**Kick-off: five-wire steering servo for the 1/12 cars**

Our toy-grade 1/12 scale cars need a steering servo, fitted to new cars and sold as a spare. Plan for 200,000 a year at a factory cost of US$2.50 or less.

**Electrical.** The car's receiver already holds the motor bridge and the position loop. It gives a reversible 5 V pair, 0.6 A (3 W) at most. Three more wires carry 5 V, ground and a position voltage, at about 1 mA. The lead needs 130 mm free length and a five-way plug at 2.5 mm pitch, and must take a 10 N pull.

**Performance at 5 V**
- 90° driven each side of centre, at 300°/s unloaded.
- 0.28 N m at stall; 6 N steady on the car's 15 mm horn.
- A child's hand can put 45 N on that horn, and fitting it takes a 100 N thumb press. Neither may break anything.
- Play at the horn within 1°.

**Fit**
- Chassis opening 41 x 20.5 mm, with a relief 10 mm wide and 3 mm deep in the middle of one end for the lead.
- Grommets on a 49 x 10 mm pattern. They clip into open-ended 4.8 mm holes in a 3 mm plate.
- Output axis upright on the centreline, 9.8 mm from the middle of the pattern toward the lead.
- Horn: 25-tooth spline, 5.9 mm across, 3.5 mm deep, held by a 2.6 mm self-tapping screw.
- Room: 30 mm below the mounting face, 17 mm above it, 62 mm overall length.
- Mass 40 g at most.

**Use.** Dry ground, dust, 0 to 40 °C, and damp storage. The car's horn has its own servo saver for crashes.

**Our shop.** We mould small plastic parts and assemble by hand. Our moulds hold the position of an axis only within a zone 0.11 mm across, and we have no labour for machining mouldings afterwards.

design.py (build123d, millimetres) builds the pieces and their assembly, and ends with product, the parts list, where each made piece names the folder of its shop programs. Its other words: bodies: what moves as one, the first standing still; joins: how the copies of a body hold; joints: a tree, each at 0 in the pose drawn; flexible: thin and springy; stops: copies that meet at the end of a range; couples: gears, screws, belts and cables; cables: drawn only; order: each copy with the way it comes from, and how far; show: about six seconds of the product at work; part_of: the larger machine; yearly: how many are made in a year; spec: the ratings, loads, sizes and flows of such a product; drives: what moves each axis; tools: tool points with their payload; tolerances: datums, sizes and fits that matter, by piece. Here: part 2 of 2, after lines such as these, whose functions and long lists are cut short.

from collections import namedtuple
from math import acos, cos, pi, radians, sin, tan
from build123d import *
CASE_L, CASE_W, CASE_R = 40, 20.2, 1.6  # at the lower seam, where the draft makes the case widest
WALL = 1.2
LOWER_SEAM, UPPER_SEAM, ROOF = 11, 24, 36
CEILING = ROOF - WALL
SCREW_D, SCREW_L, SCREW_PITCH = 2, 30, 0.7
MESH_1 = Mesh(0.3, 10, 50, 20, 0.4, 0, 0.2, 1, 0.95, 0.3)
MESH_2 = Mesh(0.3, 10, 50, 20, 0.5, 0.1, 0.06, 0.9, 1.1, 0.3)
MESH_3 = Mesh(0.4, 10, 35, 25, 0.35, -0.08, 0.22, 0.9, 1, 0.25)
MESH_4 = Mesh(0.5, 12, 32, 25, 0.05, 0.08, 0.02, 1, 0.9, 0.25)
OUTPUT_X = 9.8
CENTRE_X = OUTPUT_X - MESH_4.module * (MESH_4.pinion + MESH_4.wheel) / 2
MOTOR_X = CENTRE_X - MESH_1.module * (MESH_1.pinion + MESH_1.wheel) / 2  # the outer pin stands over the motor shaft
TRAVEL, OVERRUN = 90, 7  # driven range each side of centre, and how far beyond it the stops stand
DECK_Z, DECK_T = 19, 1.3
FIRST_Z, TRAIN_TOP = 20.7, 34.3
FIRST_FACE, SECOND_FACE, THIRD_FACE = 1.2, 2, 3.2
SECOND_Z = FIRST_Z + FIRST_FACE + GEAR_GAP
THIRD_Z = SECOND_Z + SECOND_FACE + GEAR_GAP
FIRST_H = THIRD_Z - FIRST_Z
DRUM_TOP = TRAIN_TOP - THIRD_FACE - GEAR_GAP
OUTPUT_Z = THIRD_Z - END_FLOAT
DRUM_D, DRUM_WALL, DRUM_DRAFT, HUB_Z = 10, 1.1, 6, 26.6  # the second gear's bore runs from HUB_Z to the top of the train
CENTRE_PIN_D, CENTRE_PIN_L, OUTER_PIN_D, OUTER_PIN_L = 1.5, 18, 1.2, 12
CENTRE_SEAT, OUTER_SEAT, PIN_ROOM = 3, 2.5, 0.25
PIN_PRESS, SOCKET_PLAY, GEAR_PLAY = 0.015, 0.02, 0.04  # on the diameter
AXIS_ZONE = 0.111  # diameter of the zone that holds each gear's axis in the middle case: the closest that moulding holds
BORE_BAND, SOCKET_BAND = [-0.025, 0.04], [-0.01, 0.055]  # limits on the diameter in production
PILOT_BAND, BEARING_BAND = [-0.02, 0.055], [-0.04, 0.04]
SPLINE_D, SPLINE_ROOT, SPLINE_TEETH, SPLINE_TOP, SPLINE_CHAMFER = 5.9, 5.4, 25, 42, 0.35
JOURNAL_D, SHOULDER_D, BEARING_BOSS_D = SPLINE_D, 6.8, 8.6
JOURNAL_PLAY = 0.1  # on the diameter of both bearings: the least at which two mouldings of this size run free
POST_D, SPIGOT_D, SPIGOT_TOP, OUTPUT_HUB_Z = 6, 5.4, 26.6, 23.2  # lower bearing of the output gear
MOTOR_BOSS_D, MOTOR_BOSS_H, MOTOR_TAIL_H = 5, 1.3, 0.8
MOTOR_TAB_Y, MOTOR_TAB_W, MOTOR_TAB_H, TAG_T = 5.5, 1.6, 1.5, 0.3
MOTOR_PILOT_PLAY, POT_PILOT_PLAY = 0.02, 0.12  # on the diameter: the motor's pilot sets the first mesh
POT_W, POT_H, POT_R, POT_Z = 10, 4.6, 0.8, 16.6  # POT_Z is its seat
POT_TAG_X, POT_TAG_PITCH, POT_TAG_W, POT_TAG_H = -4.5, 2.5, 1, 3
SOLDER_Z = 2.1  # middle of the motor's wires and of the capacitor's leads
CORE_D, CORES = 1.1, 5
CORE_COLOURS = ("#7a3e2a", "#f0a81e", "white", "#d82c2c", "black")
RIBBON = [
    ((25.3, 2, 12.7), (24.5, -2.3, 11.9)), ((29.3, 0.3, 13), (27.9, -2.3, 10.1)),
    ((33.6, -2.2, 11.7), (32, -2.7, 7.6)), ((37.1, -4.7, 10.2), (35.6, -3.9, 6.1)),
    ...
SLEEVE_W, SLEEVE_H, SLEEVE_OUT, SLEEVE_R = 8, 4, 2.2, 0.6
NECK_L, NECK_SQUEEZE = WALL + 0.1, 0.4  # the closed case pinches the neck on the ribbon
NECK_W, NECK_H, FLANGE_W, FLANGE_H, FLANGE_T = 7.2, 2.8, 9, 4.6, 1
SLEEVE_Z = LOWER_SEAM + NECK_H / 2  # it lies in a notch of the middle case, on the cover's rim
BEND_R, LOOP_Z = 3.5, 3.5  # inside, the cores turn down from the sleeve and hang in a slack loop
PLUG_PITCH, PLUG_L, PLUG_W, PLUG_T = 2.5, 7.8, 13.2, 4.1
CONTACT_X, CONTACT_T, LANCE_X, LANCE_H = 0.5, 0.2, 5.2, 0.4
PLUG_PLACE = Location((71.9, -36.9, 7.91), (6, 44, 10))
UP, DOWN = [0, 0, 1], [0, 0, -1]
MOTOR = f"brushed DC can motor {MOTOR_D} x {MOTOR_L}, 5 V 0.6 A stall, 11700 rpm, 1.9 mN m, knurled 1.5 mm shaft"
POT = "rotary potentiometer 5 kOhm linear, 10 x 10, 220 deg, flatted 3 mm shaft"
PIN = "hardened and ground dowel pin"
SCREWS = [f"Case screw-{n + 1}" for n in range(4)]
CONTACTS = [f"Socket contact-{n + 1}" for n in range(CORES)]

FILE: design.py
def core_route(n):
    """Points and directions of one core (0 brown to 4 black), from its solder tag to its contact."""
    y, share = (2 - n) * CORE_D, n / (CORES - 1)
    inner, outer = CASE_L / 2 - NECK_L - FLANGE_T, CASE_L / 2 + SLEEVE_OUT
    drop, along = inner - BEND_R, (1, 0, 0)
    if n < 3:  # a slack loop under the potentiometer, so that no pull on the sleeve reaches the tags
        tag_x, tag_y = OUTPUT_X + POT_TAG_X, (1 - n) * POT_TAG_PITCH
        radius = (drop - tag_x) / 2
        inside = [((tag_x, tag_y, POT_Z - POT_H - POT_TAG_H), DOWN), ((tag_x + radius, y, LOOP_Z), along), ((drop, y, LOOP_Z + radius), UP)]
    else:  # along the bottom cover to the motor
        tab = (MOTOR_X + MOTOR_TAB_W / 2, (MOTOR_TAB_Y - CORE_D / 2) * (1 if n == 3 else -1), SOLDER_Z)
        inside = [(tab, along), ((drop - BEND_R, y, SOLDER_Z), along), ((drop, y, SOLDER_Z + BEND_R), UP)]
    inside += [((drop, y, SLEEVE_Z - BEND_R), UP), ((inner, y, SLEEVE_Z), along), ((outer, y, SLEEVE_Z), along)]
    inside, ways_in = ([Vector(v) for v in column] for column in zip(*inside))
    free = [Vector(brown) * (1 - share) + Vector(black) * share for brown, black in RIBBON]
    plug = [(PLUG_PLACE * Pos(x, (2 - n) * PLUG_PITCH, 0)).position for x in (0, CONTACT_X + 1)]
    line = [inside[-1], *free, plug[0]]
    headings = [((b - a).normalized() + (c - b).normalized()).normalized() for a, b, c in zip(line, line[1:], line[2:])]
    headings = ways_in + headings + [PLUG_PLACE.x_axis.direction] * len(plug)
    return [["case", [round(v, 2) for v in p], [round(v, 3) for v in h]] for p, h in zip(inside + free + plug, headings)]


def fit(x, z, diameter, band):
    """Limits of the round face that passes height z on the upright axis at x."""
    return {"at": [x, 0, z], "d": diameter, "size": band}


def placed_fit(x, z, diameter, band):
    """The same, for a face that also sets a centre distance."""
    return {**fit(x, z, diameter, band), "position": AXIS_ZONE}


product = {
    "name": "Five-wire RC steering servo",
    "yearly": 200000,
    "part_of": "1/12 scale RC car",
    "pieces": {
        "Top case": {"folder": "top_case", "material": "PA6-GF30", "finish": "#222426 plastic"},
        "Middle case": {"folder": "middle_case", "material": "PA6-GF30", "finish": "#222426 plastic"},
        "Bottom cover": {"folder": "bottom_cover", "material": "PA6-GF30", "finish": "#222426 plastic"},
        "Cable sleeve": {"folder": "cable_sleeve", "material": "TPU", "finish": "black rubber"},
        "Motor pinion": {"folder": "motor_pinion", "material": "brass C360", "finish": "brass"},
        "First gear": {"folder": "first_gear", "material": "PA6", "finish": "#f0eee4 plastic"},
        "Second gear": {"folder": "second_gear", "material": "acetal (POM)", "finish": "white plastic"},
        "Third gear": {"folder": "third_gear", "material": "PA6-GF30", "finish": "#f0eee4 plastic"},
        "Output gear": {"folder": "output_gear", "material": "acetal (POM)", "finish": "white plastic"},
        "Motor": {"bought": MOTOR, "material": "steel", "finish": "zinc steel", "grams": 10},
        "Motor rotor": {"bought": MOTOR, "material": "steel", "finish": "copper", "grams": 4},
        "Capacitor": {"bought": "ceramic disc capacitor 100 nF 50 V", "material": "ceramic", "finish": "#c8862c plastic", "grams": 0.1},
        "Potentiometer": {"bought": POT, "material": "PBT-GF30", "finish": "black plastic", "grams": 1.2},
        "Potentiometer shaft": {"bought": POT, "material": "brass", "finish": "brass", "grams": 0.8},
        "Centre pin": {"bought": f"{PIN} {CENTRE_PIN_D} m6 x {CENTRE_PIN_L}", "material": "bearing steel 100Cr6", "finish": "steel", "grams": 0.25},
        "Outer pin": {"bought": f"{PIN} {OUTER_PIN_D} m6 x {OUTER_PIN_L}", "material": "bearing steel 100Cr6", "finish": "steel", "grams": 0.11},
        "Case screw": {"bought": f"thread-forming screw for plastics {SCREW_D}x{SCREW_L}, low pan head, cross recess PH0",
                       "material": "steel", "finish": "blackened steel", "grams": 0.65,
                       "threads": [{"male": True, "d": SCREW_D, "pitch": -SCREW_PITCH, "from": [0, 0, 0], "to": [0, 0, -SCREW_L]}]},
        "Plug housing": {"bought": "XH plug housing XHP-5, 5-way, 2.5 pitch, 3 A", "material": "PA6", "finish": "white plastic", "grams": 0.3},
        "Socket contact": {"bought": "XH crimp socket contact SXH-001T, 3 A", "material": "phosphor bronze", "finish": "tin",
                           "grams": 0.06, "flexible": True},
    },
    "bodies": {
        "case": ["Middle case-1"],
        "output": ["Output gear-1", "Potentiometer shaft-1"],
        "third gear": ["Third gear-1"],
        "second gear": ["Second gear-1"],
        "first gear": ["First gear-1"],
        "rotor": ["Motor rotor-1", "Motor pinion-1"],
    },
    "joins": [
        ["Motor pinion-1", "Motor rotor-1", "press"],  # on the knurl
        ["Centre pin-1", "Middle case-1", "press"],
        ["Outer pin-1", "Middle case-1", "press"],
        ["Motor-1", "Middle case-1", "glue"],
        ["Capacitor-1", "Motor-1", "solder"],
        ["Potentiometer-1", "Middle case-1", "snap"],
        *[[copy, "Plug housing-1", "snap"] for copy in CONTACTS],
    ],
    "joints": [
        {"name": "output", "type": "hinge", "on": "case", "moves": "output", "at": [OUTPUT_X, 0, ROOF], "axis": UP, "range": [-TRAVEL, TRAVEL]},
        {"name": "third gear", "type": "hinge", "on": "case", "moves": "third gear", "at": [CENTRE_X, 0, THIRD_Z + 3], "axis": UP},
        {"name": "second gear", "type": "hinge", "on": "case", "moves": "second gear", "at": [MOTOR_X, 0, DRUM_TOP], "axis": UP},
        {"name": "first gear", "type": "hinge", "on": "case", "moves": "first gear", "at": [CENTRE_X, 0, FIRST_Z + 1], "axis": UP},
        {"name": "rotor", "type": "hinge", "on": "case", "moves": "rotor", "at": [MOTOR_X, 0, DECK_Z], "axis": UP},
    ],
    "stops": [{"joint": "output", "at": end, "between": ["Output gear-1", "Top case-1"]} for end in (-TRAVEL - OVERRUN, TRAVEL + OVERRUN)],
    "couples": [
        {"follows": "third gear", "drive": "output", "ratio": -MESH_4.wheel / MESH_4.pinion, "between": ["Third gear-1", "Output gear-1"]},
        {"follows": "second gear", "drive": "third gear", "ratio": -MESH_3.wheel / MESH_3.pinion, "between": ["Second gear-1", "Third gear-1"]},
        {"follows": "first gear", "drive": "second gear", "ratio": -MESH_2.wheel / MESH_2.pinion, "between": ["First gear-1", "Second gear-1"]},
        {"follows": "rotor", "drive": "first gear", "ratio": -MESH_1.wheel / MESH_1.pinion, "between": ["Motor pinion-1", "First gear-1"]},
    ],
    # Teeth, both pins, all thrust faces and both output bearings run in grease, so 0.9 a stage covers mesh and bearing:
    # 1.9 mN m x 233 x 0.9 a stage gives 0.29 N m at stall; 11700 rpm / 233 gives 300 deg/s unloaded, or 0.2 s per 60 deg.
    # The loop brakes the rotor from full speed within 3 deg of the output, less than half of the overrun to the stops.
    # The teeth bear, as a rare peak, the 0.68 N m that turns the powered motor back. Servos of this kind have no clutch inside:
    # harder blows on the steering are left to the servo saver in the car's horn.
    "drives": [{"joint": "output", "by": ["Motor-1", "Motor rotor-1"], "rated": 0.09, "peak": 0.28, "speed": 300, "brake": False}],
    # The load is the track rod's 6 N on the car's 15 mm horn, the rated torque; no horn comes with it, so it stands on the axis
    "tools": [{"on": "Output gear-1", "at": [OUTPUT_X, 0, SPLINE_TOP], "payload_kg": 0.6}],
    # There is no board inside: the car's receiver holds the H-bridge, its current limit and the position loop; its switch cuts both rails.
    # Motor rail, 5 V reversible, 0.6 A at stall: contact 2, red core, motor tab, capacitor across, other tab, black core, contact 1.
    # Sensor rail, 5 V, 1 mA: contact 5, brown core, track, white core, contact 3; the wiper returns on the yellow core to contact 4.
    "cables": [{"d": CORE_D, "finish": f"{colour} plastic", "through": core_route(n)} for n, colour in enumerate(CORE_COLOURS)],
    "tolerances": {
        "Middle case": {"features": [
            placed_fit(MOTOR_X, DECK_Z + DECK_T / 2, MOTOR_BOSS_D + MOTOR_PILOT_PLAY, PILOT_BAND),
            placed_fit(MOTOR_X, HUB_Z - OUTER_SEAT / 2, OUTER_PIN_D - PIN_PRESS, BORE_BAND),
            placed_fit(CENTRE_X, DECK_Z, CENTRE_PIN_D - PIN_PRESS, BORE_BAND),
            placed_fit(OUTPUT_X, SPIGOT_TOP - WALL, SPIGOT_D, BEARING_BAND),
        ]},
        "Top case": {"features": [
            fit(MOTOR_X, ROOF, OUTER_PIN_D + SOCKET_PLAY, SOCKET_BAND),
            fit(CENTRE_X, CEILING, CENTRE_PIN_D + SOCKET_PLAY, SOCKET_BAND),
            fit(OUTPUT_X, ROOF, JOURNAL_D + JOURNAL_PLAY, BEARING_BAND),
        ]},
        "First gear": {"features": [fit(0, FIRST_H / 2, CENTRE_PIN_D + GEAR_PLAY, BORE_BAND)]},
        "Second gear": {"features": [fit(0, DRUM_TOP - SECOND_Z, OUTER_PIN_D + GEAR_PLAY, BORE_BAND)]},
        "Third gear": {"features": [fit(0, THIRD_FACE, CENTRE_PIN_D + GEAR_PLAY, BORE_BAND)]},
        "Output gear": {"features": [
            fit(0, SPIGOT_TOP - WALL - OUTPUT_Z, SPIGOT_D + JOURNAL_PLAY, BEARING_BAND),
            fit(0, ROOF - OUTPUT_Z, JOURNAL_D, BEARING_BAND),
        ]},
    },
    # The pins are pressed into the bare middle case, with an anvil under deck and bridge. Motor and potentiometer go in without wires.
    # The lead, crimped, plugged and bonded in its sleeve, then goes into the notch, and its cores are soldered in the open case.
    # The potentiometer is centred before the output gear goes on, and a fork in the nest backs its body, so that the clips are spared
    # the push on the key's ribs. Each pin, the post and each gear get silicone grease before the next piece goes on,
    # and so do the journal and the thrust faces before the top case
    "order": [
        {"group": "plug", "steps": [
            {"put": ["Plug housing-1"]},
            {"put": CONTACTS, "from": list(-PLUG_PLACE.x_axis.direction), "travel": 10},
        ]},
        {"put": ["Middle case-1"]},
        {"put": ["Centre pin-1", "Outer pin-1"], "from": UP, "travel": 12},
        {"group": "motor", "steps": [
            {"put": ["Motor-1", "Motor rotor-1"]},
            {"put": ["Motor pinion-1"], "from": UP, "travel": 6},
            {"put": ["Capacitor-1"], "from": DOWN, "travel": 6},
        ]},
        {"put": ["@motor"], "from": DOWN, "travel": 20},
        {"put": ["Potentiometer-1", "Potentiometer shaft-1"], "from": DOWN, "travel": 26},
        {"put": ["Cable sleeve-1"], "from": DOWN, "travel": 6},
        {"put": ["@plug"], "from": UP, "travel": 20},
        {"put": ["First gear-1"], "from": UP, "travel": 16},
        {"put": ["Second gear-1"], "from": UP, "travel": 16},
        {"put": ["Output gear-1"], "from": UP, "travel": 16},
        {"put": ["Third gear-1"], "from": UP, "travel": 18},
        {"put": ["Top case-1"], "from": UP, "travel": 22},
        {"put": ["Bottom cover-1"], "from": DOWN, "travel": 14},
        {"put": SCREWS, "from": DOWN, "travel": 34},
    ],
    "show": [
        {"move": {"output": 40}, "seconds": 0.8},
        {"move": {"output": -40}, "seconds": 1.2},
        {"move": {"output": TRAVEL}, "seconds": 1.4},
        {"move": {"output": -TRAVEL}, "seconds": 1.8},
        {"move": {"output": 0}, "seconds": 1},
    ],
    "spec": {
        "size": [None, None, SPLINE_TOP],
        "work": [{"drive": "rotor", "by": "motor", "out": "output", "travel": 2 * TRAVEL, "newtons": 280, "rated": 1.9}],
        "grams": 36,
        "volts": 5,
        "watts": 3,
        "loads": [
            {"joint": "output", "newton_metres": 0.28},
            {"on": "Output gear-1", "newtons": 19, "way": [0, 1, 0], "at": [OUTPUT_X, 0, SPLINE_TOP]},  # the track rod at stall
            {"on": "Output gear-1", "newtons": 100, "way": DOWN, "at": [OUTPUT_X, 0, SPLINE_TOP]},  # a thumb presses the horn on
        ],
    },
}
